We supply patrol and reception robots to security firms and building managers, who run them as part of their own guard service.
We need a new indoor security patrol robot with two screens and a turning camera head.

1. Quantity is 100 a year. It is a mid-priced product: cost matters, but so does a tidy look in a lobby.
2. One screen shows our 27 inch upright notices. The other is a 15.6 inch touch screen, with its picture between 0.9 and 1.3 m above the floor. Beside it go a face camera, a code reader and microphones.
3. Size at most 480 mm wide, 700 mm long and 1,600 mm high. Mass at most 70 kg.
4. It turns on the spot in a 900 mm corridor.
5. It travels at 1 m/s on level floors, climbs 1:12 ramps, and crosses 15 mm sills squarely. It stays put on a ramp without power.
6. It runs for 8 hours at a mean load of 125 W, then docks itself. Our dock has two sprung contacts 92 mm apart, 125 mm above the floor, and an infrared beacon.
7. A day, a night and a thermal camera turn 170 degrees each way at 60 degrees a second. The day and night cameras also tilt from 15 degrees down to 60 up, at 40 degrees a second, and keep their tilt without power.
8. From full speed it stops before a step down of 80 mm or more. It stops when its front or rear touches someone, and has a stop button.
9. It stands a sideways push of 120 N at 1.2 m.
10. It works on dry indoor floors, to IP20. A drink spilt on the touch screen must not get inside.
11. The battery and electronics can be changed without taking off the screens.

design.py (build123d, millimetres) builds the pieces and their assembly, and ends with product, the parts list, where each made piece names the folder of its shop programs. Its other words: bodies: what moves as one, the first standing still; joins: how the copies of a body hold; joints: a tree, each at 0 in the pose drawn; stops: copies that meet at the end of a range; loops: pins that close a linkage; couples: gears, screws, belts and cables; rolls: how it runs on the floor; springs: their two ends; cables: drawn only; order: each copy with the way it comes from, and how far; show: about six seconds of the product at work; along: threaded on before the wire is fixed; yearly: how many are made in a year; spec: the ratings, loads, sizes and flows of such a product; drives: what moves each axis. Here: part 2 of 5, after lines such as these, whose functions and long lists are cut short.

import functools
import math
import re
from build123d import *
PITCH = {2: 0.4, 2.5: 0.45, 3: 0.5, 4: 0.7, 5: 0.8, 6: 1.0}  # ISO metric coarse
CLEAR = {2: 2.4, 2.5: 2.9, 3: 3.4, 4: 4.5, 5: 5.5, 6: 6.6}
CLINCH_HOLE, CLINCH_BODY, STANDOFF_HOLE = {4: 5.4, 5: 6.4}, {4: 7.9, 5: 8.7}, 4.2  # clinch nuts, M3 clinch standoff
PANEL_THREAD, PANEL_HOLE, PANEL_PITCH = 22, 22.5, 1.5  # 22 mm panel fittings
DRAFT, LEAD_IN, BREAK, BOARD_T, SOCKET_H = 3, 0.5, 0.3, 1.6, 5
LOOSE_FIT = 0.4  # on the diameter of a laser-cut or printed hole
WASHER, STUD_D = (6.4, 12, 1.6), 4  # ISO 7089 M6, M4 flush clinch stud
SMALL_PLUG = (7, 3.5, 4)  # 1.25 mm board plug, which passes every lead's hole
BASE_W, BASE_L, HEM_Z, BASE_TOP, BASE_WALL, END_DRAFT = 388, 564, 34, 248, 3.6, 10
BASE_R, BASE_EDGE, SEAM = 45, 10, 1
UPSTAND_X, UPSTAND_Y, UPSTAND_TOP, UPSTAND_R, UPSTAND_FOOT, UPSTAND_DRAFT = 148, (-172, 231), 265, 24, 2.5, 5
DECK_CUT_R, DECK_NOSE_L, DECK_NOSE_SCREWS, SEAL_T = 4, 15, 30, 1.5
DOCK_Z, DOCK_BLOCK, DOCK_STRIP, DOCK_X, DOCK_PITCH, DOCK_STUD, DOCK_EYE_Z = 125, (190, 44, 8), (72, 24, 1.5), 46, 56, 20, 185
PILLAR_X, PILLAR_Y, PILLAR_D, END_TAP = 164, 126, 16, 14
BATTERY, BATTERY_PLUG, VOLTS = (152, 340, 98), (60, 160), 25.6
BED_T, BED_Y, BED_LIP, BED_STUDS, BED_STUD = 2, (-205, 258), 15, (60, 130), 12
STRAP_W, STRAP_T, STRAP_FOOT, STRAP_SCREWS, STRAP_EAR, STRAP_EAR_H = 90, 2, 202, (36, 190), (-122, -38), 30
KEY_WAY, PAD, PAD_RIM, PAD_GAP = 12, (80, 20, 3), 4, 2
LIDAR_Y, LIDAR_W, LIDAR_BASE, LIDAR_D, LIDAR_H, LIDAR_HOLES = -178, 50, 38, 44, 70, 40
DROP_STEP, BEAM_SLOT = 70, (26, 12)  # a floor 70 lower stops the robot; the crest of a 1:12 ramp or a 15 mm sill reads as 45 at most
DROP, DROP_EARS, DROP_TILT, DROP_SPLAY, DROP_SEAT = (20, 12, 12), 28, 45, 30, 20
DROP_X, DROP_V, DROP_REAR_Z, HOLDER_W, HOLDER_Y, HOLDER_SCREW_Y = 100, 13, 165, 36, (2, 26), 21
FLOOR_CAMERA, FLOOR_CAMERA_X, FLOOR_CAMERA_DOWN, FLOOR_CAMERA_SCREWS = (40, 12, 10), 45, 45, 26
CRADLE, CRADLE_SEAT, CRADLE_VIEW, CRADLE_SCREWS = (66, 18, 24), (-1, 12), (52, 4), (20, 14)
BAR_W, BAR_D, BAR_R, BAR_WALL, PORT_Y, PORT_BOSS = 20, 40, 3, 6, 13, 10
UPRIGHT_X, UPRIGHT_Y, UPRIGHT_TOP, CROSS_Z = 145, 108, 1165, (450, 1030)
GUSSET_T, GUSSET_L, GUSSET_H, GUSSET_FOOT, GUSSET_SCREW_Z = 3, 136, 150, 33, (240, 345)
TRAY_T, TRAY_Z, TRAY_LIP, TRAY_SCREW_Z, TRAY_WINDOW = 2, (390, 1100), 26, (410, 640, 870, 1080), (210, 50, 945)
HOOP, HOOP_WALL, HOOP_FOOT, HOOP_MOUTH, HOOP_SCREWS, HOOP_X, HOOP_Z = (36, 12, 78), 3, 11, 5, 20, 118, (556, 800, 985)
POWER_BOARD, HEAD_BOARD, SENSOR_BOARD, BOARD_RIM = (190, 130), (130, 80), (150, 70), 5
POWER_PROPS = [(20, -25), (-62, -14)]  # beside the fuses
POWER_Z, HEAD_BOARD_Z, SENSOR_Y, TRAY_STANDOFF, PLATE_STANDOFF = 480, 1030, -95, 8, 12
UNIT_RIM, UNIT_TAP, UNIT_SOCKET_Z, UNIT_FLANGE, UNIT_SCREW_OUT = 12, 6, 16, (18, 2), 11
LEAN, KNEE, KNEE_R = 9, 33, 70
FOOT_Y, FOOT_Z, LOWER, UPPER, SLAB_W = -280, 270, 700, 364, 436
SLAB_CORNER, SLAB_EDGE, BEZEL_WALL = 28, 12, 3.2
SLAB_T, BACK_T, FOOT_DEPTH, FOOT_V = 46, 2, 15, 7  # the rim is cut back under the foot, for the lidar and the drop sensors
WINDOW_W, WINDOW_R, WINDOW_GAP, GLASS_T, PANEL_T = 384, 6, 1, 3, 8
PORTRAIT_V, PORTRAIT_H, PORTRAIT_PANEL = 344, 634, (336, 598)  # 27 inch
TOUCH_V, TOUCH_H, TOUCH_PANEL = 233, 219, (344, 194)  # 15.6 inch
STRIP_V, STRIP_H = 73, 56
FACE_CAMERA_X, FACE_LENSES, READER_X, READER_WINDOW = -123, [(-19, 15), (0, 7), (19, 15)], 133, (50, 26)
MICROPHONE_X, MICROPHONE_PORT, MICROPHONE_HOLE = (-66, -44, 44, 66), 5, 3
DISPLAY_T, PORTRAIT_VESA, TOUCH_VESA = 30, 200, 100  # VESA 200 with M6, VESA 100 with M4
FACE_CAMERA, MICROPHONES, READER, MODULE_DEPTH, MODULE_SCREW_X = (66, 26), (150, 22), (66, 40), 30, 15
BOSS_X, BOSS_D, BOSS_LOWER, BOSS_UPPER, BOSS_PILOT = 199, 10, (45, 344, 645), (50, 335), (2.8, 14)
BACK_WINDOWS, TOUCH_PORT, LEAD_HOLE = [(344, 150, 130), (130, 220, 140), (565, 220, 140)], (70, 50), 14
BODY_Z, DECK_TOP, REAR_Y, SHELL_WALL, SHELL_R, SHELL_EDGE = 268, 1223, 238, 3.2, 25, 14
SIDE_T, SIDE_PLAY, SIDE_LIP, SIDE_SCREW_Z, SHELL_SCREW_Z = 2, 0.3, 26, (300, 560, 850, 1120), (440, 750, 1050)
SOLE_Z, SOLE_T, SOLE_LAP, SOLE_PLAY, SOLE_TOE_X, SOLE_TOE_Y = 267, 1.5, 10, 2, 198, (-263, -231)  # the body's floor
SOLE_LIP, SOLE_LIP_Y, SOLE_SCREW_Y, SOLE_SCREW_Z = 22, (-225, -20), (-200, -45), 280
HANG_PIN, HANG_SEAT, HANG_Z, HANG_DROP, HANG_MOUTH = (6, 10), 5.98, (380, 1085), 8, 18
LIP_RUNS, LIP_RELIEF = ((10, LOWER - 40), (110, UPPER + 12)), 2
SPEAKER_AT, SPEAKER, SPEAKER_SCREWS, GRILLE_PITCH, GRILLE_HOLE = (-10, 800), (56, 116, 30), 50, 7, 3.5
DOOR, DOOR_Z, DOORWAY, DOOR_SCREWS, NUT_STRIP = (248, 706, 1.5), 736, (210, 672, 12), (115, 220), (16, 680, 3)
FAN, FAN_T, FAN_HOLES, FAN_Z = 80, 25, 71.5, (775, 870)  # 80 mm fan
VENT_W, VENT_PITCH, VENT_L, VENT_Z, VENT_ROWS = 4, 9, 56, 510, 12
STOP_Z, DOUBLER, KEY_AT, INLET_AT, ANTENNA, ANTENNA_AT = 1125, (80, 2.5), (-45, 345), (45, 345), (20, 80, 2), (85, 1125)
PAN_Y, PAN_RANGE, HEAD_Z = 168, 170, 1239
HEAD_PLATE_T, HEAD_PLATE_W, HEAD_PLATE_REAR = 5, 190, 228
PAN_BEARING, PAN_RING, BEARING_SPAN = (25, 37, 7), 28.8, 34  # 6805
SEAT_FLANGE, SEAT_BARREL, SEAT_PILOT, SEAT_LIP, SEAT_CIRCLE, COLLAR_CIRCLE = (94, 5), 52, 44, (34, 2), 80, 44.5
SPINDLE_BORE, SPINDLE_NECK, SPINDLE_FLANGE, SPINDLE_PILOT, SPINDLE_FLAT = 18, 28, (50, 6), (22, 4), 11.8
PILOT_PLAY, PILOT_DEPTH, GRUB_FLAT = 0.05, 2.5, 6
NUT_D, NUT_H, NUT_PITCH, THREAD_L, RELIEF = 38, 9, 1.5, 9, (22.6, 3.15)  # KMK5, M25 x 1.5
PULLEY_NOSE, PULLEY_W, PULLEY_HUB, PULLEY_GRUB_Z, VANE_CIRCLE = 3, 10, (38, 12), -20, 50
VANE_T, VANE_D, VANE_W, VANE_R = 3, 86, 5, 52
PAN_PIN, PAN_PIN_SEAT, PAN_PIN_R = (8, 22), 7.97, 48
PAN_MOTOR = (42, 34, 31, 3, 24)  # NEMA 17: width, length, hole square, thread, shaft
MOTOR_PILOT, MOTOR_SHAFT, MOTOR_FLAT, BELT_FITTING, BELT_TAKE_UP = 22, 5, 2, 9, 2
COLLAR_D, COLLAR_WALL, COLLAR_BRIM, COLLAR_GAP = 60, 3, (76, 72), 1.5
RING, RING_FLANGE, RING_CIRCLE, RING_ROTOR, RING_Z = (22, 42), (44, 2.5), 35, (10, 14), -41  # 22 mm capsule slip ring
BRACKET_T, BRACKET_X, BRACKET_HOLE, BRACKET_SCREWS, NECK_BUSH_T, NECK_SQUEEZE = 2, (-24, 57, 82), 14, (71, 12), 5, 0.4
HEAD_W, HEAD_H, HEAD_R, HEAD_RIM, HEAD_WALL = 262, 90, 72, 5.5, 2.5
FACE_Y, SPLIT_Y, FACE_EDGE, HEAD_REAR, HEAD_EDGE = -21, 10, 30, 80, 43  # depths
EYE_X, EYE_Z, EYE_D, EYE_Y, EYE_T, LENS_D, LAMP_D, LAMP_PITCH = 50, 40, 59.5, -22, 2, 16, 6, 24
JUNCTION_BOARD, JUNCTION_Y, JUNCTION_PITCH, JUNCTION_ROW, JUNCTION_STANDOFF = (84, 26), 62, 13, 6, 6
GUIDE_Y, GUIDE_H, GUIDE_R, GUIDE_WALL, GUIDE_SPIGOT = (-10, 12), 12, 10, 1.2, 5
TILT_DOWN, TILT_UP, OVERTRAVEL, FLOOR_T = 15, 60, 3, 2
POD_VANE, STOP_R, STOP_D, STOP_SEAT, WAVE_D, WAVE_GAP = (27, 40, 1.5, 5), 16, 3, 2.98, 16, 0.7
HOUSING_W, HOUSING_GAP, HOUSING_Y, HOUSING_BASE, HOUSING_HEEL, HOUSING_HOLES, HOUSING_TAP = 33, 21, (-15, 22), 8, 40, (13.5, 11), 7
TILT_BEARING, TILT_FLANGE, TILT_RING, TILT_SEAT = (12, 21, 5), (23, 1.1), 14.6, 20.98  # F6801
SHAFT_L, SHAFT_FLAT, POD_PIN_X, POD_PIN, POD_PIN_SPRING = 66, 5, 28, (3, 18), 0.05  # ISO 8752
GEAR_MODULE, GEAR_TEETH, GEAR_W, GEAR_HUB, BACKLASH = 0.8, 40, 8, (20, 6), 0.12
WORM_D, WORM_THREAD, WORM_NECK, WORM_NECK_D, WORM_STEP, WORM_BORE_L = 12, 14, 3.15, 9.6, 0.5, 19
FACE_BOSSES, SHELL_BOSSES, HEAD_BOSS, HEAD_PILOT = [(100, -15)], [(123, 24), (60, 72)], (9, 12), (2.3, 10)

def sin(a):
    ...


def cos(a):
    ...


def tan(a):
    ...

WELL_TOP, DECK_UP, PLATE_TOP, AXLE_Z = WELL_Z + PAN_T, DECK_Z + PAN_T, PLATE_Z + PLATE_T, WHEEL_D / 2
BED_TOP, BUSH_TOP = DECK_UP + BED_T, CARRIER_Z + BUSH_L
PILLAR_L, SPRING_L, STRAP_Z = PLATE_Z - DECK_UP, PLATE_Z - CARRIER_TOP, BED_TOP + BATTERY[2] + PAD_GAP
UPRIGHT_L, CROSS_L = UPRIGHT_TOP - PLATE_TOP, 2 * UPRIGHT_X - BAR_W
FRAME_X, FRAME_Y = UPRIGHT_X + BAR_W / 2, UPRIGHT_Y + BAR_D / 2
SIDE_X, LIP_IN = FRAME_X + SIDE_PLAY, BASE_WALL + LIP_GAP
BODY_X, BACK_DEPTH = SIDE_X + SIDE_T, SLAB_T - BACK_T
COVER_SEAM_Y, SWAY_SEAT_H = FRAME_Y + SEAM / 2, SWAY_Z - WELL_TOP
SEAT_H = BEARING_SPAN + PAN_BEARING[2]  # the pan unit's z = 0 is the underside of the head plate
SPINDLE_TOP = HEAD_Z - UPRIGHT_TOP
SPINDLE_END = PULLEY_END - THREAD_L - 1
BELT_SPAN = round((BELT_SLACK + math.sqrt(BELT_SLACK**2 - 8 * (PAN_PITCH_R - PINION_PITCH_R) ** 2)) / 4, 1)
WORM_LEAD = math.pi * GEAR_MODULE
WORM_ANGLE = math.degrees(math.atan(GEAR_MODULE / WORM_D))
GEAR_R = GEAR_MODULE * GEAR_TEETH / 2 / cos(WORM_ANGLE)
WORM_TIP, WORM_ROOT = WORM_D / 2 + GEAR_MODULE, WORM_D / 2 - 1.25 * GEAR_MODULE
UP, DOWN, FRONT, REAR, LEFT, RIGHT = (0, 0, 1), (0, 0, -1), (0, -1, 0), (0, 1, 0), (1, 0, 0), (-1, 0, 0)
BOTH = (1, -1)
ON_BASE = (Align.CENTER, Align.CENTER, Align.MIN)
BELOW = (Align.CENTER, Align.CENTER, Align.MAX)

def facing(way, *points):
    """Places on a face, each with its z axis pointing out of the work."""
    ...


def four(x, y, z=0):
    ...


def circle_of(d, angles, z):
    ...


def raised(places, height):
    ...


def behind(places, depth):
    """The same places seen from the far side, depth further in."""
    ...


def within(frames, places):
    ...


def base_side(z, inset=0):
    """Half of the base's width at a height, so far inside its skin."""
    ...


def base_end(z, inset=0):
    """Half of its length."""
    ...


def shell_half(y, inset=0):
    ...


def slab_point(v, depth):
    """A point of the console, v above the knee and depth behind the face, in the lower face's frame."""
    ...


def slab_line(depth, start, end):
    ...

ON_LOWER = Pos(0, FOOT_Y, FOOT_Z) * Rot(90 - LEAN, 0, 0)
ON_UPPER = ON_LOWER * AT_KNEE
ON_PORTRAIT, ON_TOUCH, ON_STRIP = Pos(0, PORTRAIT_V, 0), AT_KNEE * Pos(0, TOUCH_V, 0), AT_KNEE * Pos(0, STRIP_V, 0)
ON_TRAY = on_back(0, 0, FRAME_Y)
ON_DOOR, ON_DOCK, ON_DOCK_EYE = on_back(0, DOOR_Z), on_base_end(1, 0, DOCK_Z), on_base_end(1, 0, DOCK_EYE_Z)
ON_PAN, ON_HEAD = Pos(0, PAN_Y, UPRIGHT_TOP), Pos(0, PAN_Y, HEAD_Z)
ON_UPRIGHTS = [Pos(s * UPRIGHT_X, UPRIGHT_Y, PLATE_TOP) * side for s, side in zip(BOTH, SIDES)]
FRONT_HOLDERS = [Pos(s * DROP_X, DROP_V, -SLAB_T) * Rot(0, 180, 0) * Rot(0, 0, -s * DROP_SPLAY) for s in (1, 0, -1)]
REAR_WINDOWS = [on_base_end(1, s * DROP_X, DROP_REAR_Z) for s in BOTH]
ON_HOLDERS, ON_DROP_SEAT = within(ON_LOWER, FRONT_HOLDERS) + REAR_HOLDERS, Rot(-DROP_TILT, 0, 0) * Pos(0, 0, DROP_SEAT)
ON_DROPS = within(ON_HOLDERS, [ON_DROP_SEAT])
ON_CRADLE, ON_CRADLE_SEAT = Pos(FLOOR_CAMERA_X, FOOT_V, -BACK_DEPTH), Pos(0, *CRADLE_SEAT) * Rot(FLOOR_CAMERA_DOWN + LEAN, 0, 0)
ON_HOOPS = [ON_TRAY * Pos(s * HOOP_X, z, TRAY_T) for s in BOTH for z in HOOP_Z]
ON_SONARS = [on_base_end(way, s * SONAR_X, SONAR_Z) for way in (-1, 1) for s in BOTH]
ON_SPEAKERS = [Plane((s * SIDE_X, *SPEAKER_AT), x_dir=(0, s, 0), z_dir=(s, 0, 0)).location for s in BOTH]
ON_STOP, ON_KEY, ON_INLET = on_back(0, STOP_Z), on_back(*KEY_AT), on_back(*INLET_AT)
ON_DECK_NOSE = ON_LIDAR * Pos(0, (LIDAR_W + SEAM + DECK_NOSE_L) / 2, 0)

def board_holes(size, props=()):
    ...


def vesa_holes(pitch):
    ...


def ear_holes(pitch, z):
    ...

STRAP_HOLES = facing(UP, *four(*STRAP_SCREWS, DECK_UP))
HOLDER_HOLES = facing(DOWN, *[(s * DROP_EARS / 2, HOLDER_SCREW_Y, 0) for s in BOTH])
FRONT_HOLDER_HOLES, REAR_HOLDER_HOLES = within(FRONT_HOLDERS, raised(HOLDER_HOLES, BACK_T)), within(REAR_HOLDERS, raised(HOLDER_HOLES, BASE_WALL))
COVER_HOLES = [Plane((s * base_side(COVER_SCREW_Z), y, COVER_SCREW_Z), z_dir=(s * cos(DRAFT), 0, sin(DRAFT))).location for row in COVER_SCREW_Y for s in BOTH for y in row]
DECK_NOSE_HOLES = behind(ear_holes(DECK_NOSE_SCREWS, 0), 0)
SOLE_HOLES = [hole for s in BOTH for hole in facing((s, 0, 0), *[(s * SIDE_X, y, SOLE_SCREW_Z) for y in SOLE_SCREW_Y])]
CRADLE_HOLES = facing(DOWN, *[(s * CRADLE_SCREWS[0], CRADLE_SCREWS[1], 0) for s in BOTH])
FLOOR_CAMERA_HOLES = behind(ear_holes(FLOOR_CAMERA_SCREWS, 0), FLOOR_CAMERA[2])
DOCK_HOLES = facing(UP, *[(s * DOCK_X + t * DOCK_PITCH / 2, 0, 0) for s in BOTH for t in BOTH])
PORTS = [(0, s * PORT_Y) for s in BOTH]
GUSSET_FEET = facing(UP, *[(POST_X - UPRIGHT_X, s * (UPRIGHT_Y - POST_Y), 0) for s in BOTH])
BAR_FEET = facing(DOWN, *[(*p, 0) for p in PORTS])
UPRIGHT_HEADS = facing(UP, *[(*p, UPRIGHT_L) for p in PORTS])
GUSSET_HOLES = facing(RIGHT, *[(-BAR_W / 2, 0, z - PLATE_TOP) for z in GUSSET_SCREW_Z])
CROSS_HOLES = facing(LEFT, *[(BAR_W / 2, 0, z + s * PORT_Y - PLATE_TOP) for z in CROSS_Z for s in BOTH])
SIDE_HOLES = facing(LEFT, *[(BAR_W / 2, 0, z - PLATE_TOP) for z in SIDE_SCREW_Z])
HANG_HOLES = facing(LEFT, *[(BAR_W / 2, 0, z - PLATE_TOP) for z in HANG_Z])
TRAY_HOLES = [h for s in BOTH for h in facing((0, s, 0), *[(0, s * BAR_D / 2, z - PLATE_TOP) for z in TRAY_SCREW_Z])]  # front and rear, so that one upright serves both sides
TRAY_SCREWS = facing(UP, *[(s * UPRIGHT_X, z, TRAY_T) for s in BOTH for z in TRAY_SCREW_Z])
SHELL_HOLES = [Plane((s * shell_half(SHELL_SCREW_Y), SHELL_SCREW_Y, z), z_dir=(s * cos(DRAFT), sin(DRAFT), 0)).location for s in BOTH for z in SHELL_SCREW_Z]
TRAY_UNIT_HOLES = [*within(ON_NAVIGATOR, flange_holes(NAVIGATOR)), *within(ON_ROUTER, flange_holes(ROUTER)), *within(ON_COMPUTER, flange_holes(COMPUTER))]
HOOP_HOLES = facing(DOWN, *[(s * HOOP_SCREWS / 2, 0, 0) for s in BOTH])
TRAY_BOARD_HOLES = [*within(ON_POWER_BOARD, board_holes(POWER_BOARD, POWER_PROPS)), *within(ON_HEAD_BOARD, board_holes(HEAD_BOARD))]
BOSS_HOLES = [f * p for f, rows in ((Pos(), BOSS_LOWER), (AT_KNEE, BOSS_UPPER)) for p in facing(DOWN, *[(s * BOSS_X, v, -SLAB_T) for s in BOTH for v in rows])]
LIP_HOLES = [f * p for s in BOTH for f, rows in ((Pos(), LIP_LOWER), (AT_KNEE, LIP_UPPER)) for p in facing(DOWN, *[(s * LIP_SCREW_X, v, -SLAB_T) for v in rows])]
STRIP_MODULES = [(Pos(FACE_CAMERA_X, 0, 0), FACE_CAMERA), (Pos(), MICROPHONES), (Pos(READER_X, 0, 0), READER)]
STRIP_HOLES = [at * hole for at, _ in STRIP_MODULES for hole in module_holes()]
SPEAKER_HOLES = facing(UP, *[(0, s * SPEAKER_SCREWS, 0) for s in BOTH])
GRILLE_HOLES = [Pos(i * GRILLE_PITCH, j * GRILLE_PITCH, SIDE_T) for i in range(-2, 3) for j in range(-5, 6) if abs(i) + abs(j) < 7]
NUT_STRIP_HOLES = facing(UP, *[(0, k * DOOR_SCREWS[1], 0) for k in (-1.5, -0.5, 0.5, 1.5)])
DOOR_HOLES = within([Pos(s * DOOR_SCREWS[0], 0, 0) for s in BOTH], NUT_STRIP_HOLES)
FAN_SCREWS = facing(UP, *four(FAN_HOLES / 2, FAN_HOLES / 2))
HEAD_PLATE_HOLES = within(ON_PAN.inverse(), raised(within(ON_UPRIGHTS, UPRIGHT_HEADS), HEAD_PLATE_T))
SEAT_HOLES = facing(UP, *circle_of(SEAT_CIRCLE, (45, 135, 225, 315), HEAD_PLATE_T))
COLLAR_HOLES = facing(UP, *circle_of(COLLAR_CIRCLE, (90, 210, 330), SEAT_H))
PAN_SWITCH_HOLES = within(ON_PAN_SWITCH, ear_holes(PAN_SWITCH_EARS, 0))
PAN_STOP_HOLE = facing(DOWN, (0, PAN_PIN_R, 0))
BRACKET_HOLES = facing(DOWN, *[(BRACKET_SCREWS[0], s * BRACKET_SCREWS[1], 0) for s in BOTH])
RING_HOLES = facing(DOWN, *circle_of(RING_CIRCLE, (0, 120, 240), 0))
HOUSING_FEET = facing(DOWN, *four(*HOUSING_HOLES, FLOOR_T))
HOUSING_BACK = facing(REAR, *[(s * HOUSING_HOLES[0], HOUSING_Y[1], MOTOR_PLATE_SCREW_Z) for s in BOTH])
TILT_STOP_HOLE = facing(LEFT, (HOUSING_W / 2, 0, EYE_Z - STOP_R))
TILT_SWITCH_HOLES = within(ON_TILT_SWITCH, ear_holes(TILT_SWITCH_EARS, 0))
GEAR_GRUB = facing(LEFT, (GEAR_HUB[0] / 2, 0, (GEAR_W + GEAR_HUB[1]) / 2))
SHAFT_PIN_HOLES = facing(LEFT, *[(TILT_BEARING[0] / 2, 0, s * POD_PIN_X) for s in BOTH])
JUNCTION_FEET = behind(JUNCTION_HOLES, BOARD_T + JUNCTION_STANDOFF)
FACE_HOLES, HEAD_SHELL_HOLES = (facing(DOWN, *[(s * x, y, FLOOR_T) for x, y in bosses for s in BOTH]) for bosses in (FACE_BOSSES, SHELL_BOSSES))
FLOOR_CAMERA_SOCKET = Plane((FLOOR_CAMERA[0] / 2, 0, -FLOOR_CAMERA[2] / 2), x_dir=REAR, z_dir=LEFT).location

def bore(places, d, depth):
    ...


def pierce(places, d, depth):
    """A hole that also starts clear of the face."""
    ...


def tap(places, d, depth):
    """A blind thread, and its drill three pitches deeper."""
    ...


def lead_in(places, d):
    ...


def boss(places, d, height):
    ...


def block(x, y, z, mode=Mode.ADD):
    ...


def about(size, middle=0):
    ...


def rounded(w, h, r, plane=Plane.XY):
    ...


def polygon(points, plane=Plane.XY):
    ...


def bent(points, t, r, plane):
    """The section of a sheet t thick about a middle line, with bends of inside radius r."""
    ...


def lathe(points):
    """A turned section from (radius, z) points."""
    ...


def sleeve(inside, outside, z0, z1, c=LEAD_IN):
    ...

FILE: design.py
def make_battery_strap():
    """Presses the battery onto its tray through foam pads, and slides out to the rear with it; its ears hold it sideways."""
    m = STRAP_T / 2
    leg, side, top = BATTERY[1] / 2 + PAD_GAP + m, BATTERY[0] / 2 + PAD_GAP + m, STRAP_Z + m
    ears = [(-side, top - STRAP_EAR_H), (-side, top), (side, top), (side, top - STRAP_EAR_H)]
    half = [(leg, top), (leg, BED_TOP + m), (STRAP_FOOT, BED_TOP + m)]
    with BuildPart() as strap:
        extrude(bent([(-y, z) for y, z in half[::-1]] + half, STRAP_T, STRAP_T, Plane.YZ), STRAP_W / 2, both=True)
        extrude(bent(ears, STRAP_T, STRAP_T, Plane.XZ.offset(-STRAP_EAR[0])), STRAP_EAR[1] - STRAP_EAR[0], dir=REAR)
        pierce(raised(STRAP_HOLES, BED_T + STRAP_T), CLEAR[5], STRAP_T)
    return strap.part


def base_form(inset, z0):
    """The base's skin from the height z0 up, or a surface so far inside it."""
    with BuildPart() as form:
        loft([rounded(2 * base_side(z, inset), 2 * base_end(z, inset), BASE_R - inset, Plane.XY.offset(z)) for z in (z0, BASE_TOP - inset)], ruled=True)
        fillet(form.edges().group_by(Axis.Z)[-1], BASE_EDGE - inset)
    return form.part


def upstand_plan(z, inset):
    """Its prow stays inside the 90 degrees behind the lidar, which that doesn't scan."""
    inset = inset / cos(UPSTAND_DRAFT) + (z - BASE_TOP) * tan(UPSTAND_DRAFT)
    x, prow, rear = UPSTAND_X - inset, UPSTAND_Y[0] + inset / cos(45), UPSTAND_Y[1] - inset
    with BuildSketch(Plane.XY.offset(z)) as plan:
        Polygon((0, prow), (x, prow + x), (x, rear), (-x, rear), (-x, prow + x), align=None)
        fillet(plan.vertices(), UPSTAND_R - inset)
    return plan.sketch


def cover_form(inset, z0):
    """The base with the upstand of its deck, which stands inside the body's walls, so that what runs down them drains outward."""
    deck = BASE_TOP - inset
    with BuildPart() as form:
        add(base_form(inset, z0))
        loft([upstand_plan(z, inset) for z in (deck, UPSTAND_TOP + BASE_EDGE)], ruled=True)
        fillet(form.faces().filter_by(Axis.Z).sort_by(Axis.Z)[1].inner_wires()[0].edges(), UPSTAND_FOOT + inset)
    return form.part


def deck_cuts():
    """Round the lidar and both uprights, and half as long again to the rear, for the front cover slides in from the front."""
    passed = [(0, LIDAR_Y, LIDAR_W, LIDAR_W), *[(s * UPRIGHT_X, UPRIGHT_Y, BAR_W, BAR_D) for s in BOTH]]
    return [rounded(w + 2 * SEAM, 1.5 * d + 2 * SEAM, DECK_CUT_R, Plane((x, y + d / 4, BODY_Z))) for x, y, w, d in passed]


def cover_holes(way):
    """The places of a cover's holes, by diameter."""
    holes = {PANEL_HOLE: ON_SONARS + REAR_WINDOWS + [ON_DOCK_EYE], CLEAR[4]: COVER_HOLES + within(ON_DOCK, DOCK_HOLES), CLEAR[3]: REAR_HOLDER_HOLES}
    return {d: own for d, places in holes.items() if (own := [p for p in places if (p.position.Y - COVER_SEAM_Y) * way > 0])}


def base_cover(way):
    with BuildPart() as cover:
        add(cover_form(0, HEM_Z))
        add(cover_form(BASE_WALL, HEM_Z - 5), mode=Mode.SUBTRACT)
        split(bisect_by=Plane.XY.offset(UPSTAND_TOP), keep=Keep.BOTTOM)
        split(bisect_by=Plane((0, COVER_SEAM_Y + way * SEAM / 2, 0), z_dir=(0, way, 0)))  # in line with the body's seam
        if way < 0:
            for cut in deck_cuts():
                extrude(cut, PLATE_TOP - BODY_Z, mode=Mode.SUBTRACT)
        for d, places in cover_holes(way).items():
            pierce(places, d, BASE_WALL)
    return cover.part


def make_front_cover():
    return base_cover(-1)


def make_rear_cover():
    return base_cover(1)


def make_deck_nose():
    """Stands behind the lidar, and shuts the gap by which the front cover's upstand passes it."""
    prow = UPSTAND_Y[0] - ON_DECK_NOSE.position.Y
    with BuildPart() as nose:
        Box(LIDAR_W + SEAM, DECK_NOSE_L, UPSTAND_TOP - PLATE_TOP, align=ON_BASE)
        for s in BOTH:
            extrude(polygon([(0, prow), (s * LIDAR_W, prow), (s * LIDAR_W, prow + LIDAR_W)], Plane.XY.offset(LIDAR_BASE)), LIDAR_H, dir=UP, mode=Mode.SUBTRACT)
        block(about(DECK_NOSE_SCREWS + HEAD_BOSS[0]), (HEAD_WALL - DECK_NOSE_L / 2, DECK_NOSE_L), (HEAD_BOSS[1], LIDAR_H), Mode.SUBTRACT)
        bore(DECK_NOSE_HOLES, *HEAD_PILOT)
    return nose.part


def make_charging_block():
    with BuildPart() as dock:
        extrude(rounded(*DOCK_BLOCK[:2], 10), DOCK_BLOCK[2] + 1)
        fillet(dock.edges().group_by(Axis.Z)[-1], 3)
        for s in BOTH:
            extrude(rounded(DOCK_STRIP[0] + 1, DOCK_STRIP[1] + 1, 4.5, Plane((s * DOCK_X, 0, DOCK_BLOCK[2]))), 1, mode=Mode.SUBTRACT)
        pierce(raised(DOCK_HOLES, DOCK_BLOCK[2]), CLEAR[4], DOCK_BLOCK[2])
    return dock.part


def make_charging_strip():
    """Its studs are clinched flush, so the dock's sprung contacts meet a plain face."""
    with BuildPart() as strip:
        extrude(rounded(*DOCK_STRIP[:2], 4), DOCK_STRIP[2])
        pierce(ear_holes(DOCK_PITCH, DOCK_STRIP[2]), STUD_D, DOCK_STRIP[2])
    return strip.part


def make_drop_holder():
    """Aims a drop sensor down through a window in the sheet that it stands behind."""
    lower, upper = (tuple((ON_DROP_SEAT * Pos(0, s * (DROP[1] / 2 + 1), 0)).position)[1:] for s in (-1, 1))
    with BuildPart() as holder:
        extrude(polygon([(HOLDER_Y[0], 0), (HOLDER_Y[1], 0), (HOLDER_Y[1], upper[1]), upper, lower], Plane.YZ), HOLDER_W / 2, both=True)
        with Locations(ON_DROP_SEAT * Pos(0, DROP[1] / 2 - 1, 0)):
            Box(DROP[0] - 4, DROP_SEAT, 2 * DROP_SEAT, align=(Align.CENTER, Align.MAX, Align.MAX), mode=Mode.SUBTRACT)
        bore(HOLDER_HOLES + within(ON_DROP_SEAT, ear_holes(DROP_EARS, 0)), *HEAD_PILOT)
    return holder.part


def make_camera_cradle():
    """Aims the floor camera out under the bezel's foot."""
    with BuildPart() as cradle:
        Box(*CRADLE, align=(Align.CENTER, Align.MIN, Align.MIN))
        with Locations(ON_CRADLE_SEAT):
            Box(FLOOR_CAMERA[0] + LOOSE_FIT, FLOOR_CAMERA[1] + LOOSE_FIT, 2 * FLOOR_CAMERA[2], mode=Mode.SUBTRACT)
        block(about(CRADLE_VIEW[0]), (0, CRADLE_VIEW[1]), (CRADLE_SEAT[1], CRADLE[2]), Mode.SUBTRACT)
        bore(behind([ON_CRADLE_SEAT * FLOOR_CAMERA_SOCKET], 0), SMALL_PLUG[0] + 2, CRADLE[0])
        heads = within(ON_CRADLE_SEAT, raised(FLOOR_CAMERA_HOLES, CRADLE[2]))
        bore(heads, CLEAR[2], CRADLE[2])
        bore(heads, 4.6, CRADLE[2] - HEAD_WALL)
        bore(CRADLE_HOLES, *HEAD_PILOT)
    return cradle.part


# ---------------------------------------------------------------- frame


def bar_section():
    """20 x 40 extrusion with two open screw ports at the core size of M6."""
    with BuildSketch() as section:
        RectangleRounded(BAR_W, BAR_D, BAR_R)
        RectangleRounded(BAR_W - 2 * BAR_WALL, 2 * PORT_Y - PORT_BOSS, 2, mode=Mode.SUBTRACT)
        with Locations(*PORTS):
            Circle((6 - PITCH[6]) / 2, mode=Mode.SUBTRACT)
        Rectangle(2.4, 2 * PORT_Y, mode=Mode.SUBTRACT)
    return section.sketch


def make_upright():
    with BuildPart() as upright:
        extrude(bar_section(), UPRIGHT_L)
        bore(BAR_FEET + UPRIGHT_HEADS, 6, END_TAP)
        pierce(GUSSET_HOLES, 5, BAR_WALL)
        pierce(SIDE_HOLES, 4, BAR_WALL)
        pierce(HANG_HOLES, HANG_SEAT, BAR_WALL)
        bore(TRAY_HOLES, 4, BAR_D / 2 - PORT_Y)
        bore(TRAY_HOLES, 4 - PITCH[4], BAR_D / 2 - PORT_Y + 3 * PITCH[4])
        pierce(CROSS_HOLES, CLEAR[6], BAR_W)
        pierce(CROSS_HOLES, 11, BAR_WALL)
    return upright.part


def make_cross_member():
    with BuildPart() as member:
        extrude(bar_section(), CROSS_L)
        bore(BAR_FEET + behind(BAR_FEET, CROSS_L), 6, END_TAP)
    return member.part


def make_gusset():
    """Braces an upright fore and aft."""
    m, web = GUSSET_T / 2, -BAR_W / 2
    knee = 4 * GUSSET_T
    with BuildPart() as gusset:
        extrude(bent([(web - GUSSET_FOOT, m), (web - m, m), (web - m, knee)], GUSSET_T, GUSSET_T, Plane.XZ), GUSSET_L / 2, both=True)
        half = [(GUSSET_L / 2, knee), (GUSSET_L / 2, 2 * knee), (BAR_D / 2, GUSSET_H)]
        extrude(polygon(half + [(-y, z) for y, z in half[::-1]], Plane.YZ.offset(web)), GUSSET_T, dir=RIGHT)
        pierce(raised(GUSSET_HOLES, GUSSET_T), CLEAR[5], GUSSET_T)
        pierce(raised(GUSSET_FEET, GUSSET_T), CLEAR[6], GUSSET_T)
    return gusset.part


def make_board_tray():
    """Carries the boards and computers, which all unscrew from the doorway; its lips take the rear shell's screws."""
    m, local = TRAY_T / 2, ON_TRAY.inverse()
    half = [(shell_half(FRAME_Y + z, SHELL_WALL + m), z) for z in (m, TRAY_LIP)]
    with BuildPart() as tray:
        extrude(bent([(-x, z) for x, z in half[::-1]] + half, TRAY_T, TRAY_T, Plane.XZ.offset(-TRAY_Z[0])), TRAY_Z[1] - TRAY_Z[0], dir=REAR)
        extrude(rounded(*TRAY_WINDOW[:2], 15, Plane((0, TRAY_WINDOW[2], 0))), TRAY_T, mode=Mode.SUBTRACT)
        pierce(TRAY_SCREWS, CLEAR[4], TRAY_T)
        pierce(within(local, behind(TRAY_BOARD_HOLES, BOARD_T + TRAY_STANDOFF)), STANDOFF_HOLE, TRAY_T)
        pierce(within(local, raised(SHELL_HOLES, -SHELL_WALL) + raised(TRAY_UNIT_HOLES, -UNIT_FLANGE[1])), CLINCH_HOLE[4], TRAY_T)
        pierce(within(local, raised(within(ON_HOOPS, HOOP_HOLES), TRAY_T)), CLEAR[3], TRAY_T)
    return tray.part


def make_cable_hoop():
    """A lane of leads is laid in through its mouth and tied to it."""
    w, length, h = HOOP
    with BuildPart() as hoop:
        with BuildSketch(Plane.XZ) as section:
            Rectangle(w, h, align=(Align.CENTER, Align.MIN))
            fillet(section.vertices().group_by(Axis.Y)[-1], 2 * HOOP_WALL)
            with Locations((0, HOOP_FOOT)):
                RectangleRounded(w - 2 * HOOP_WALL, h - HOOP_FOOT - HOOP_WALL, HOOP_WALL, align=(Align.CENTER, Align.MIN), mode=Mode.SUBTRACT)
            with Locations((0, h)):
                Rectangle(HOOP_MOUTH, 4 * HOOP_WALL, mode=Mode.SUBTRACT)
        extrude(amount=length / 2, both=True)
        bore(HOOP_HOLES, *HEAD_PILOT)
    return hoop.part


def bare_board(size, props=()):
    with BuildPart() as board:
        extrude(rounded(*size, 3), BOARD_T)
        pierce(board_holes(size, props), 3.2, BOARD_T)
    return board.part


def make_power_board():
    """Fuses, main, delay and stop relays, return diode, brake switch and outlets, charging inputs, 12 V and 5 V converters."""
    return bare_board(POWER_BOARD, POWER_PROPS)


def make_head_board():
    """Controller, two stepper drivers and the home inputs."""
    return bare_board(HEAD_BOARD)


def make_sensor_board():
    """Controller for the sonars, drop sensors, safety edges and dock receiver."""
    return bare_board(SENSOR_BOARD)


def make_junction_board():
    """The slip ring's five tails plug into its front row, and the head's leads into its rear one."""
    return bare_board(JUNCTION_BOARD)


# ---------------------------------------------------------------- slab and body


def slab_form(inset, depth):
    """The slab's skin to a depth, or a surface so far inside it; its rim is drafted about the lower face's normal."""
    half, lead = SLAB_W / 2 - SLAB_T * tan(DRAFT) - inset / cos(DRAFT), 20
    v, w = slab_point(UPPER, 0)
    with BuildPart() as form:
        with BuildLine(Plane.YZ) as path:
            FilletPolyline(*slab_line(0, -lead, UPPER + 2 * SLAB_T), radius=KNEE_R)
        with BuildSketch(Plane.XZ.offset(lead)):
            Polygon(*[(s * (half + d * tan(DRAFT)), -d) for s, d in ((-1, depth), (1, depth), (1, inset), (-1, inset))], align=None)
        sweep(path=path.wire())
        split(bisect_by=Plane((0, inset / cos(DRAFT), 0), z_dir=(0, cos(DRAFT), -sin(DRAFT))))
        split(bisect_by=Plane((0, v - inset / cos(DRAFT), w), z_dir=(0, -cos(DRAFT), -sin(DRAFT))))
        ends = [f for f in form.faces().filter_by(GeomType.PLANE) if abs(f.normal_at().Y) > 0.99]
        fillet([e for f in ends for e in f.edges() if abs(e.center().X) > half / 2], SLAB_CORNER - inset)
        edges = [e for f in form.faces() if f.normal_at().Z > 0.8 for e in f.outer_wire().edges()]
        fillet([e for e in edges if sum(e.is_same(other) for other in edges) == 1], SLAB_EDGE - inset)
    return form.part


def windows():
    return [rounded(WINDOW_W + 2 * WINDOW_GAP, height + 2 * WINDOW_GAP, WINDOW_R + WINDOW_GAP, Plane(at)) for at, height in ((ON_PORTRAIT, PORTRAIT_H), (ON_TOUCH, TOUCH_H), (ON_STRIP, STRIP_H))]


def make_bezel():
    with BuildPart() as bezel:
        add(slab_form(0, SLAB_T))
        add(slab_form(BEZEL_WALL, SLAB_T + 5), mode=Mode.SUBTRACT)
        for window in windows():
            extrude(window, 2 * BEZEL_WALL, both=True, mode=Mode.SUBTRACT)
        block(about(2 * SLAB_W), (-FOOT_V, FOOT_V), (-FOOT_DEPTH, -2 * SLAB_T), Mode.SUBTRACT)
    return bezel.part


def make_bezel_boss():
    """Screwed to the back plate, which is its jig while it is solvent-bonded into the bezel."""
    with BuildPart() as stud:
        Cylinder(BOSS_D / 2, BACK_DEPTH - BEZEL_WALL, align=BELOW)
        chamfer(stud.edges().filter_by(GeomType.CIRCLE), LEAD_IN)
        bore([Pos()], *BOSS_PILOT)
    return stud.part


def make_back_plate():
    """Closes the slab from behind and carries both displays."""
    half, depth = SLAB_W / 2 - BEZEL_WALL - 1, SLAB_T - BACK_T / 2
    top = UPPER + BACK_DEPTH * tan(KNEE + DRAFT) - (BEZEL_WALL + 1) / cos(KNEE + DRAFT)
    with BuildPart() as plate:
        extrude(bent(slab_line(depth, FOOT_V, top), BACK_T, BACK_T, Plane.YZ), half, both=True)
        corners = plate.edges().filter_by(lambda e: abs(e.length - BACK_T) < 0.01).group_by(Axis.Y)
        fillet(corners[0] + corners[-1], SLAB_CORNER + 4)
        for v, w, h in BACK_WINDOWS:
            extrude(rounded(w, h, 15, Plane((0, v, -SLAB_T))), BACK_T, mode=Mode.SUBTRACT)
        with BuildSketch(Plane.XY.offset(-SLAB_T)), Locations(*[(at.position.X, DROP_V - PANEL_HOLE / 2) for at in FRONT_HOLDERS]):
            SlotCenterToCenter(PANEL_HOLE, PANEL_HOLE, rotation=90)
        extrude(amount=BACK_T, mode=Mode.SUBTRACT)
        extrude(rounded(*TOUCH_PORT, 10, Plane(ON_TOUCH).offset(-SLAB_T)), BACK_T, mode=Mode.SUBTRACT)
        pierce(raised(within(ON_PORTRAIT, vesa_holes(PORTRAIT_VESA)), BACK_T), CLEAR[6], BACK_T)
        pierce(raised(within(ON_TOUCH, vesa_holes(TOUCH_VESA)), BACK_T) + BOSS_HOLES, CLEAR[4], BACK_T)
        pierce(LIP_HOLES, CLINCH_HOLE[4], BACK_T)
        pierce(raised(within(ON_STRIP, STRIP_HOLES), SLAB_T - MODULE_DEPTH) + FRONT_HOLDER_HOLES + within(ON_CRADLE, raised(CRADLE_HOLES, BACK_T)), CLEAR[3], BACK_T)
        pierce([ON_STRIP * at * Pos(0, 0, -BACK_DEPTH) for at, _ in STRIP_MODULES], LEAD_HOLE, BACK_T)
    return plate.part


def make_sensor_carrier():
    """A trough that holds the strip flush and its three modules behind it; its spigots bush their leads in the back plate."""
    spigots = [at * Pos(0, 0, -BACK_DEPTH) * Rot(180, 0, 0) for at, _ in STRIP_MODULES]
    with BuildPart() as trough:
        extrude(rounded(WINDOW_W - 2, STRIP_H - 2, WINDOW_R, Plane.XY.offset(-GLASS_T)), GLASS_T - BACK_DEPTH)
        extrude(rounded(WINDOW_W - 8, STRIP_H - 8, WINDOW_R - 3, Plane.XY.offset(-GLASS_T)), GLASS_T - BACK_DEPTH + 2, mode=Mode.SUBTRACT)
        boss(STRIP_HOLES, 10, BACK_DEPTH - MODULE_DEPTH)
        pierce(raised(STRIP_HOLES, BACK_DEPTH - MODULE_DEPTH), CLEAR[3], BACK_DEPTH - MODULE_DEPTH)
        boss(spigots, LEAD_HOLE - 0.5, 2 * BACK_T)
        pierce(raised(spigots, 2 * BACK_T), LEAD_HOLE - 4, 3 * BACK_T)
    return trough.part


def make_sensor_strip():
    with BuildPart() as strip:
        with BuildSketch():
            RectangleRounded(WINDOW_W, STRIP_H, WINDOW_R)
            for x, d in FACE_LENSES:
                with Locations((FACE_CAMERA_X + x, 0)):
                    Circle(d / 2 + 0.3, mode=Mode.SUBTRACT)
            with Locations(*[(x, 0) for x in MICROPHONE_X]):
                Circle(MICROPHONE_PORT / 2 + 0.3, mode=Mode.SUBTRACT)
            with Locations((READER_X, 0)):
                RectangleRounded(READER_WINDOW[0] + 0.6, READER_WINDOW[1] + 0.6, 2.3, mode=Mode.SUBTRACT)
        extrude(amount=-GLASS_T)
    return strip.part

def hook(z):
    """A slot with a flared mouth, whose upper end rests on the pin at the height z."""
    w = HANG_PIN[0] + LOOSE_FIT
    with BuildSketch(Plane((SIDE_X, UPRIGHT_Y, z - HANG_DROP - LOOSE_FIT / 2), x_dir=REAR, z_dir=LEFT)) as slot:
        SlotCenterPoint((0, HANG_DROP / 2), (0, 0), w)
        Polygon((0, -w / 2), (w, -w / 2), (BAR_D / 2, -HANG_MOUTH / 2), (BAR_D / 2, HANG_MOUTH / 2), (w, w / 2), (0, w / 2), align=None)
    return slot.sketch


def make_left_side_panel():
    """Its two hooked slots hang the slab on an upright's pins until the screws are in; it holds a speaker behind its grille."""
    m, root = SIDE_T / 2, SLAB_T + 3 * SIDE_T
    lip = [(SIDE_X + m, -root), (SIDE_X + m, -SLAB_T - m), (BODY_X - SIDE_LIP, -SLAB_T - m)]
    edge = [tuple((ON_LOWER * Pos(0, *p)).position)[1:] for p in slab_line(root, 0, 2 * UPPER)]
    gap = LIP_RUNS[0][1] + LIP_RELIEF, LIP_RUNS[1][0] - LIP_RELIEF
    knee = [tuple((ON_LOWER * Pos(0, *p)).position)[1:] for p in slab_line(SLAB_T + SEAM, *gap) + slab_line(root + SIDE_T, *gap)[::-1]]
    with BuildPart() as panel:
        with BuildSketch(Plane.YZ.offset(SIDE_X)):
            with BuildLine():
                Polyline((edge[0][0] + (BODY_Z - edge[0][1]) * tan(LEAN), BODY_Z), *edge[1:], (edge[2][0], BODY_Z), close=True)
            make_face()
            split(bisect_by=Plane.YZ.offset(FRAME_Y - SEAM), keep=Keep.BOTTOM)
        extrude(amount=SIDE_T, dir=LEFT)
        extrude(polygon(knee, Plane.YZ.offset(SIDE_X)), SIDE_T, dir=LEFT)
        for z in HANG_Z:
            extrude(hook(z), SIDE_T, dir=LEFT, mode=Mode.SUBTRACT)
        for frame, (start, end) in zip((ON_LOWER, ON_UPPER), LIP_RUNS):
            section = Plane(frame * Plane.XZ.offset(-start).location)
            extrude(bent(lip, SIDE_T, SIDE_T, section), end - start, dir=-section.z_dir)
        pierce(raised(within(ON_LOWER, LIP_HOLES[: len(LIP_HOLES) // 2]), SIDE_T), CLEAR[4], SIDE_T)
        pierce(raised(within(ON_UPRIGHTS[0], raised(SIDE_HOLES, SIDE_PLAY)) + within(ON_SPEAKERS[0], SPEAKER_HOLES) + SOLE_HOLES[: len(SOLE_SCREW_Y)], SIDE_T), CLEAR[4], SIDE_T)
        pierce(within(ON_SPEAKERS[0], GRILLE_HOLES), GRILLE_HOLE, SIDE_T)
    return panel.part


def make_right_side_panel():
    return mirror(make_left_side_panel(), Plane.YZ)


def make_body_floor():
    """Roofs the lidar's slot from the bezel's foot to the deck's upstand, over which it laps; no opening passes a 12.5 mm ball."""
    m, x, way, prow = SOLE_T / 2, SIDE_X - 2 * SOLE_T, LIDAR_D / 2 + SOLE_PLAY, UPSTAND_Y[0] + SOLE_LAP
    half = [(SOLE_TOE_X, SOLE_TOE_Y[0]), (SOLE_TOE_X, SOLE_TOE_Y[1]), (x, SOLE_TOE_Y[1]), (x, SOLE_LIP_Y[1]), (SOLE_LIP_Y[1] - prow, SOLE_LIP_Y[1]), (way, prow + way), (way, LIDAR_Y)]
    lip = [(x - SOLE_T, SOLE_Z + m), (SIDE_X - m, SOLE_Z + m), (SIDE_X - m, SOLE_Z + SOLE_LIP)]
    with BuildPart() as floor:
        with BuildSketch(Plane.XY.offset(SOLE_Z)) as plan:
            Polygon(*half, *[(-x, y) for x, y in half[::-1]], align=None)
            fillet([v for v in plan.vertices() if abs(v.X) > SIDE_X], DECK_CUT_R)
            with Locations((0, LIDAR_Y)):
                Circle(way, mode=Mode.SUBTRACT)
            with Locations((FLOOR_CAMERA_X, SOLE_TOE_Y[0])):
                RectangleRounded(CRADLE_VIEW[0], 2 * CRADLE[2], 2, mode=Mode.SUBTRACT)
            for beam in map(Plane, ON_DROPS[:3]):
                spot = beam.origin - beam.z_dir * (beam.origin.Z - SOLE_Z - m) / beam.z_dir.Z
                with Locations((spot.X, spot.Y)):
                    SlotOverall(*BEAM_SLOT, rotation=math.degrees(math.atan2(beam.z_dir.Y, beam.z_dir.X)), mode=Mode.SUBTRACT)
        extrude(amount=SOLE_T)
        for s in BOTH:
            extrude(bent([(s * x, z) for x, z in lip], SOLE_T, SOLE_T, Plane.XZ.offset(-SOLE_LIP_Y[0])), SOLE_LIP_Y[1] - SOLE_LIP_Y[0], dir=REAR)
        pierce(SOLE_HOLES, CLINCH_HOLE[4], SOLE_T)
    return floor.part


DECK_PLANE = Plane((0, FRAME_Y, DECK_TOP), x_dir=LEFT, z_dir=(0, sin(DRAFT), cos(DRAFT)))
NOTCH_W, NOTCH_Y = COLLAR_D + 2, PAN_Y + COLLAR_D / 2 + 1


def shell_form(inset, y0, z0):
    """The rear shell's skin behind y0 and above z0, or a surface so far inside it."""
    half = [(shell_half(y, inset), y) for y in (y0, REAR_Y - inset)]
    with BuildPart() as form:
        with BuildSketch(Plane.XY.offset(z0)) as plan:
            Polygon(*half, *[(-x, y) for x, y in half[::-1]], align=None)
            fillet(plan.vertices().group_by(Axis.Y)[-1], SHELL_R - inset)
        extrude(amount=DECK_TOP + SHELL_R - z0)
        split(bisect_by=DECK_PLANE.offset(-inset), keep=Keep.BOTTOM)
        fillet(form.faces().sort_by(Axis.Z)[-1].edges().sort_by(Axis.Y)[1:], SHELL_EDGE - inset)
    return form.part


def make_rear_shell():
    with BuildPart() as shell:
        add(shell_form(0, FRAME_Y, BODY_Z))
        add(shell_form(SHELL_WALL, FRAME_Y - 5, BODY_Z - 5), mode=Mode.SUBTRACT)
        extrude(rounded(*DOORWAY, Plane(ON_DOOR)), -2 * SHELL_WALL, mode=Mode.SUBTRACT)
        block(about(NOTCH_W), (FRAME_Y - 1, NOTCH_Y), (DECK_TOP - SHELL_EDGE, DECK_TOP + 1), Mode.SUBTRACT)
        pierce(SHELL_HOLES + within(ON_DOOR, DOOR_HOLES), CLEAR[4], SHELL_WALL)
        pierce([ON_STOP, ON_KEY, ON_INLET], PANEL_HOLE, SHELL_WALL)
    return shell.part


def make_stop_doubler():
    """Solvent-bonded inside the shell, where a fist strikes the stop button."""
    with BuildPart() as doubler:
        revolve(sleeve(PANEL_HOLE, DOUBLER[0], 0, DOUBLER[1], 0))
    return doubler.part


def make_service_door():
    """Air comes in by the lower slots and leaves through the fans."""
    with BuildPart() as door:
        with BuildSketch():
            RectangleRounded(*DOOR[:2], 14)
            with Locations((0, VENT_Z - DOOR_Z)), GridLocations(VENT_L + 12, VENT_PITCH, 2, VENT_ROWS):
                SlotOverall(VENT_L, VENT_W, mode=Mode.SUBTRACT)
            with Locations(*[(0, z - DOOR_Z) for z in FAN_Z]), GridLocations(0, VENT_PITCH, 1, 8):
                SlotOverall(VENT_L, VENT_W, mode=Mode.SUBTRACT)
        extrude(amount=DOOR[2])
        pierce(raised(DOOR_HOLES, DOOR[2]), CLEAR[4], DOOR[2])
        pierce(within([Pos(0, z - DOOR_Z, DOOR[2]) for z in FAN_Z], FAN_SCREWS), CLEAR[4], DOOR[2])
    return door.part


def make_nut_strip():
    """Bonded inside the shell beside the doorway."""
    with BuildPart() as strip:
        extrude(rounded(*NUT_STRIP[:2], 3), -NUT_STRIP[2])
        pierce(NUT_STRIP_HOLES, 4, NUT_STRIP[2])
    return strip.part


# ---------------------------------------------------------------- pan unit


def make_head_plate():
    """Bridges the uprights; the motor slides in until the belt passes over both flanges, and out to tension it."""
    y0, y1, y2 = (y - PAN_Y for y in (FRAME_Y - BAR_D, FRAME_Y - SEAM, HEAD_PLATE_REAR))
    half = [(FRAME_X - 1, y0), (FRAME_X - 1, y1), (FRAME_X - 8, y1), (HEAD_PLATE_W / 2, y2)]
    travel = BELT_FITTING + BELT_TAKE_UP
    with BuildPart() as plate:
        with BuildSketch():
            Polygon(*half, *[(-x, y) for x, y in half[::-1]], align=None)
            Circle((SEAT_PILOT + LOOSE_FIT) / 2, mode=Mode.SUBTRACT)
            with Locations((travel / 2 - BELT_TAKE_UP - BELT_SPAN, 0)):
                SlotCenterToCenter(travel, MOTOR_PILOT + LOOSE_FIT, mode=Mode.SUBTRACT)
                with GridLocations(PAN_MOTOR[2], PAN_MOTOR[2], 2, 2):
                    SlotCenterToCenter(travel, 3.6, mode=Mode.SUBTRACT)
        extrude(amount=HEAD_PLATE_T)
        pierce(HEAD_PLATE_HOLES, CLEAR[6], HEAD_PLATE_T)
        pierce(SEAT_HOLES, 5, HEAD_PLATE_T)
        pierce(PAN_SWITCH_HOLES, 3, HEAD_PLATE_T)
        pierce(BRACKET_HOLES, 4, HEAD_PLATE_T)
        pierce(PAN_STOP_HOLE, PAN_PIN_SEAT, HEAD_PLATE_T)
    return plate.part


def make_head_seat():
    """One bore for both 6805 bearings, with a lip below."""
    flange, pilot, barrel, seat, lip = (d / 2 for d in (SEAT_FLANGE[0], SEAT_PILOT, SEAT_BARREL, PAN_BEARING[1], SEAT_LIP[0]))
    z0, z1, z2, c = -SEAT_LIP[1], HEAD_PLATE_T, HEAD_PLATE_T + SEAT_FLANGE[1], LEAD_IN
    with BuildPart() as housing:
        revolve(lathe([(lip, z0), (pilot - c, z0), (pilot, z0 + c), (pilot, z1), (flange, z1), (flange, z2 - c), (flange - c, z2), (barrel, z2),
                       (barrel, SEAT_H - c), (barrel - c, SEAT_H), (seat + c, SEAT_H), (seat, SEAT_H - c), (seat, 0), (lip, 0)]))
        pierce(raised(SEAT_HOLES, SEAT_FLANGE[1]), CLEAR[5], SEAT_FLANGE[1])
        tap(COLLAR_HOLES, 3, HOUSING_TAP)
    return housing.part


OUTER_SPACER, INNER_SPACER = (SEAT_LIP[0], PAN_BEARING[1] - 0.1), (PAN_BEARING[0] + 0.1, SPINDLE_NECK)
SPACER_L = BEARING_SPAN - PAN_BEARING[2]


def make_outer_spacer():
    with BuildPart() as spacer:
        revolve(sleeve(*OUTER_SPACER, 0, SPACER_L, BREAK))
    return spacer.part


def make_inner_spacer():
    with BuildPart() as spacer:
        revolve(sleeve(*INNER_SPACER, 0, SPACER_L, BREAK))
    return spacer.part


SPINDLE_HOLES = facing(DOWN, *four(*HOUSING_HOLES, SPINDLE_TOP - SPINDLE_FLANGE[1]))


def make_spindle():
    """Hollow for the head's leads; a flat takes the pulley's set screw and a self-locking nut clamps the stack."""
    r, neck, flange, pilot, hole = (d / 2 for d in (PAN_BEARING[0], SPINDLE_NECK, SPINDLE_FLANGE[0], SPINDLE_PILOT[0] - PILOT_PLAY, SPINDLE_BORE))
    relief, under, top, c = SPINDLE_END + THREAD_L, SPINDLE_TOP - SPINDLE_FLANGE[1], SPINDLE_TOP + SPINDLE_PILOT[1], LEAD_IN
    with BuildPart() as spindle:
        revolve(lathe([(hole, SPINDLE_END + c), (hole + c, SPINDLE_END), (r - 1, SPINDLE_END), (r, SPINDLE_END + 1), (r, relief), (RELIEF[0] / 2, relief), (RELIEF[0] / 2, relief + RELIEF[1]), (r, relief + RELIEF[1]),
                       (r, SEAT_H), (neck, SEAT_H), (neck, under), (flange, under), (flange, SPINDLE_TOP), (pilot, SPINDLE_TOP), (pilot, top - c), (pilot - c, top), (hole + c, top), (hole, top - c)]))
        block(about(2 * r), (SPINDLE_FLAT, r + 1), about(GRUB_FLAT, PULLEY_GRUB_Z), Mode.SUBTRACT)
        pierce(SPINDLE_HOLES, CLEAR[3], SPINDLE_FLANGE[1])
    return spindle.part


def make_pan_vane():
    """Its finger breaks the home switch's beam at 0 and meets the stop pin at 172 degrees each way."""
    with BuildPart() as vane:
        with BuildSketch():
            Circle(VANE_D / 2)
            Rectangle(VANE_W, VANE_R, align=(Align.CENTER, Align.MAX))
            Circle((PULLEY_HUB[0] + LOOSE_FIT) / 2, mode=Mode.SUBTRACT)
        extrude(amount=-VANE_T)
        pierce(facing(UP, *circle_of(VANE_CIRCLE, (0, 180), 0)), CLEAR[3], VANE_T)
    return vane.part


def make_ring_bracket():
    """Holds the slip ring under the spindle; its web stands outside the vane's sweep."""
    (tip, web, heel), shelf, foot = BRACKET_X, RING_Z + BRACKET_T / 2, -BRACKET_T / 2
    with BuildPart() as bracket:
        extrude(bent([(tip, shelf), (web, shelf), (web, foot), (heel, foot)], BRACKET_T, BRACKET_T, Plane.XZ), RING_FLANGE[0] / 2, both=True)
        pierce(facing(DOWN, (0, 0, RING_Z)), BRACKET_HOLE, BRACKET_T)
        pierce(within(Pos(0, 0, RING_Z), RING_HOLES), 3, BRACKET_T)
        pierce(raised(BRACKET_HOLES, BRACKET_T), CLEAR[4], BRACKET_T)
    return bracket.part


def make_neck_bush():
    """Turns the slip ring's rotor without loading its bearings."""
    with BuildPart() as bush:
        revolve(sleeve(RING_ROTOR[0] - NECK_SQUEEZE, SPINDLE_BORE + NECK_SQUEEZE, 0, NECK_BUSH_T, 0))
    return bush.part


def make_neck_collar():
    """Caps the bearings, shields the spindle's flange from dust and covers the notch in the deck."""
    top = SPINDLE_TOP - COLLAR_GAP
    deck = Plane(ON_PAN.inverse() * DECK_PLANE.location * Pos(0, PAN_Y - FRAME_Y + 3, SEAM))
    with BuildPart() as collar:
        extrude(rounded(*COLLAR_BRIM, 8, deck), 2)
        boss(facing(UP, (0, 0, SEAT_H)), COLLAR_D, top - SEAT_H)
        bore(facing(UP, (0, 0, top)), COLLAR_D - 2 * COLLAR_WALL, top - SEAT_H - COLLAR_WALL)
        pierce(facing(DOWN, (0, 0, SEAT_H)), SEAT_LIP[0], COLLAR_WALL)
        pierce(raised(COLLAR_HOLES, COLLAR_WALL), CLEAR[3], COLLAR_WALL)
    return collar.part


# ---------------------------------------------------------------- head


def make_head_floor():
    with BuildPart() as floor:
        with BuildSketch() as plan:
            with Locations((0, SPLIT_Y)):
                Rectangle(HEAD_W - 2 * HEAD_RIM, SPLIT_Y - FACE_Y, align=(Align.CENTER, Align.MAX))
                Rectangle(HEAD_W, HEAD_REAR - SPLIT_Y, align=(Align.CENTER, Align.MIN))
            fillet(plan.vertices().group_by(Axis.Y)[0], FACE_EDGE)
            fillet(plan.vertices().group_by(Axis.Y)[-1], HEAD_EDGE)
            Circle((SPINDLE_PILOT[0] + LOOSE_FIT) / 2, mode=Mode.SUBTRACT)
        extrude(amount=FLOOR_T)
        pierce(raised(HOUSING_FEET + FACE_HOLES + HEAD_SHELL_HOLES, FLOOR_T), CLEAR[3], FLOOR_T)
        pierce(TILT_SWITCH_HOLES, 2, FLOOR_T)
        pierce(JUNCTION_FEET, STANDOFF_HOLE, FLOOR_T)
    return floor.part


def housing_side():
    with BuildSketch(Plane.YZ) as side:
        with BuildLine():
            Polyline((HOUSING_Y[0], EYE_Z), (HOUSING_Y[0], FLOOR_T), (HOUSING_Y[1], FLOOR_T), (HOUSING_Y[1], HOUSING_HEEL), (-HOUSING_Y[0] * cos(45), EYE_Z - HOUSING_Y[0] * sin(45)))
            CenterArc((0, EYE_Z), -HOUSING_Y[0], 45, 135)
        make_face()
    return side.sketch


def make_tilt_housing():
    """A fork for the two F6801 bearings, with the worm wheel between its cheeks."""
    with BuildPart() as housing:
        extrude(housing_side(), HOUSING_W / 2, both=True)
        block(about(HOUSING_GAP), about(3 * HOUSING_W), (FLOOR_T + HOUSING_BASE, 2 * EYE_Z), Mode.SUBTRACT)
        pierce(facing(LEFT, (HOUSING_W / 2, 0, EYE_Z)), TILT_SEAT, HOUSING_W)
        lead_in([Plane((s * HOUSING_W / 2, 0, EYE_Z), z_dir=(s, 0, 0)).location for s in BOTH], TILT_SEAT)
        pierce(facing(DOWN, (0, 0, FLOOR_T)), SPINDLE_BORE, HOUSING_BASE)
        bore(facing(DOWN, (0, 0, FLOOR_T)), SPINDLE_PILOT[0], PILOT_DEPTH)
        lead_in(facing(DOWN, (0, 0, FLOOR_T)), SPINDLE_PILOT[0])
        tap(HOUSING_FEET + HOUSING_BACK, 3, HOUSING_TAP)
        pierce(TILT_STOP_HOLE, STOP_SEAT, (HOUSING_W - HOUSING_GAP) / 2)
    return housing.part


def guide_side(inset):
    with BuildSketch(Plane.YZ) as side:
        with Locations((GUIDE_Y[0] + inset, inset)):
            Rectangle(GUIDE_Y[1] - GUIDE_Y[0], GUIDE_H - 2 * inset, align=(Align.MIN, Align.MIN))
        fillet(side.vertices().group_by(Axis.Y)[-1].sort_by(Axis.X)[0], GUIDE_R - inset)
    return side.sketch


def make_lead_guide():
    """An elbow between the fork's cheeks: it turns the slip ring's tails, as they are pushed up the spindle, out under the worm wheel to the junction board."""
    spigot, half = SPINDLE_BORE - LOOSE_FIT, (HOUSING_GAP - LOOSE_FIT) / 2
    with BuildPart() as guide:
        extrude(guide_side(0), half, both=True)
        extrude(guide_side(GUIDE_WALL), half - GUIDE_WALL, both=True, mode=Mode.SUBTRACT)
        boss(facing(DOWN, (0, 0, 0)), spigot, GUIDE_SPIGOT)
        pierce([Pos(0, 0, GUIDE_WALL)], spigot - 2 * GUIDE_WALL, GUIDE_WALL + GUIDE_SPIGOT)
        lead_in(facing(DOWN, (0, 0, -GUIDE_SPIGOT)), spigot - 2 * GUIDE_WALL)
    return guide.part


SHAFT_FLAT_Z = (GEAR_W / 2, GEAR_W / 2 + GEAR_HUB[1])


def make_tilt_shaft():
    """Two cross holes, drilled in one set-up, clock both pods alike; a flat takes the wheel's set screw."""
    with BuildPart() as shaft:
        Cylinder(TILT_BEARING[0] / 2, SHAFT_L, rotation=(0, 0, 90))
        chamfer(shaft.edges().filter_by(GeomType.CIRCLE), LEAD_IN)
        block((SHAFT_FLAT, TILT_BEARING[0]), about(TILT_BEARING[0]), SHAFT_FLAT_Z, Mode.SUBTRACT)
        pierce(SHAFT_PIN_HOLES, POD_PIN[0], TILT_BEARING[0])
    return shaft.part


def gear_section(turn, z):
    """Involute teeth of 20 degrees, with a tooth on +x before the turn."""
    base, tip, root = GEAR_R * cos(20), GEAR_R + GEAR_MODULE, GEAR_R - 1.25 * GEAR_MODULE

    def involute(r):
        return math.degrees(math.sqrt(max(r * r / base / base - 1, 0)) - math.acos(min(base / r, 1)))

    def flank(middle, side):
        half = 90 / GEAR_TEETH - math.degrees(BACKLASH / 2 / GEAR_R) + involute(GEAR_R)
        return [(r * cos(a), r * sin(a)) for r in (root, GEAR_R - 0.2 * GEAR_MODULE, tip) for a in [middle + side * (half - involute(r))]]

    step = 360 / GEAR_TEETH
    with BuildSketch(Plane.XY.offset(z)) as section:
        with BuildLine():
            for k in range(GEAR_TEETH):
                rise, fall, following = flank(turn + k * step, -1), flank(turn + k * step, 1), flank(turn + (k + 1) * step, -1)
                ThreePointArc(*rise)
                Line(rise[-1], fall[-1])
                ThreePointArc(*fall[::-1])
                Line(fall[0], following[0])
        make_face()
    return section.sketch


def make_worm_wheel():
    """Module 0.8, 40 teeth, at the worm's lead angle."""
    twist = math.degrees(GEAR_W / 2 * tan(WORM_ANGLE) / GEAR_R)
    with BuildPart() as wheel:
        loft([gear_section(s * twist, s * GEAR_W / 2) for s in (-1, 1)], ruled=True)
        boss(facing(UP, (0, 0, GEAR_W / 2)), *GEAR_HUB)
        pierce(facing(DOWN, (0, 0, -GEAR_W / 2)), TILT_BEARING[0], GEAR_W + GEAR_HUB[1])
        lead_in(facing(DOWN, (0, 0, -GEAR_W / 2)) + facing(UP, (0, 0, GEAR_W / 2 + GEAR_HUB[1])), TILT_BEARING[0])
        bore(GEAR_GRUB, 3, GEAR_HUB[0] / 2)
    return wheel.part


WORM_GAP = WORM_LEAD / 2 - 2 * (WORM_D / 2 - WORM_ROOT) * tan(20)  # the groove's width at its root
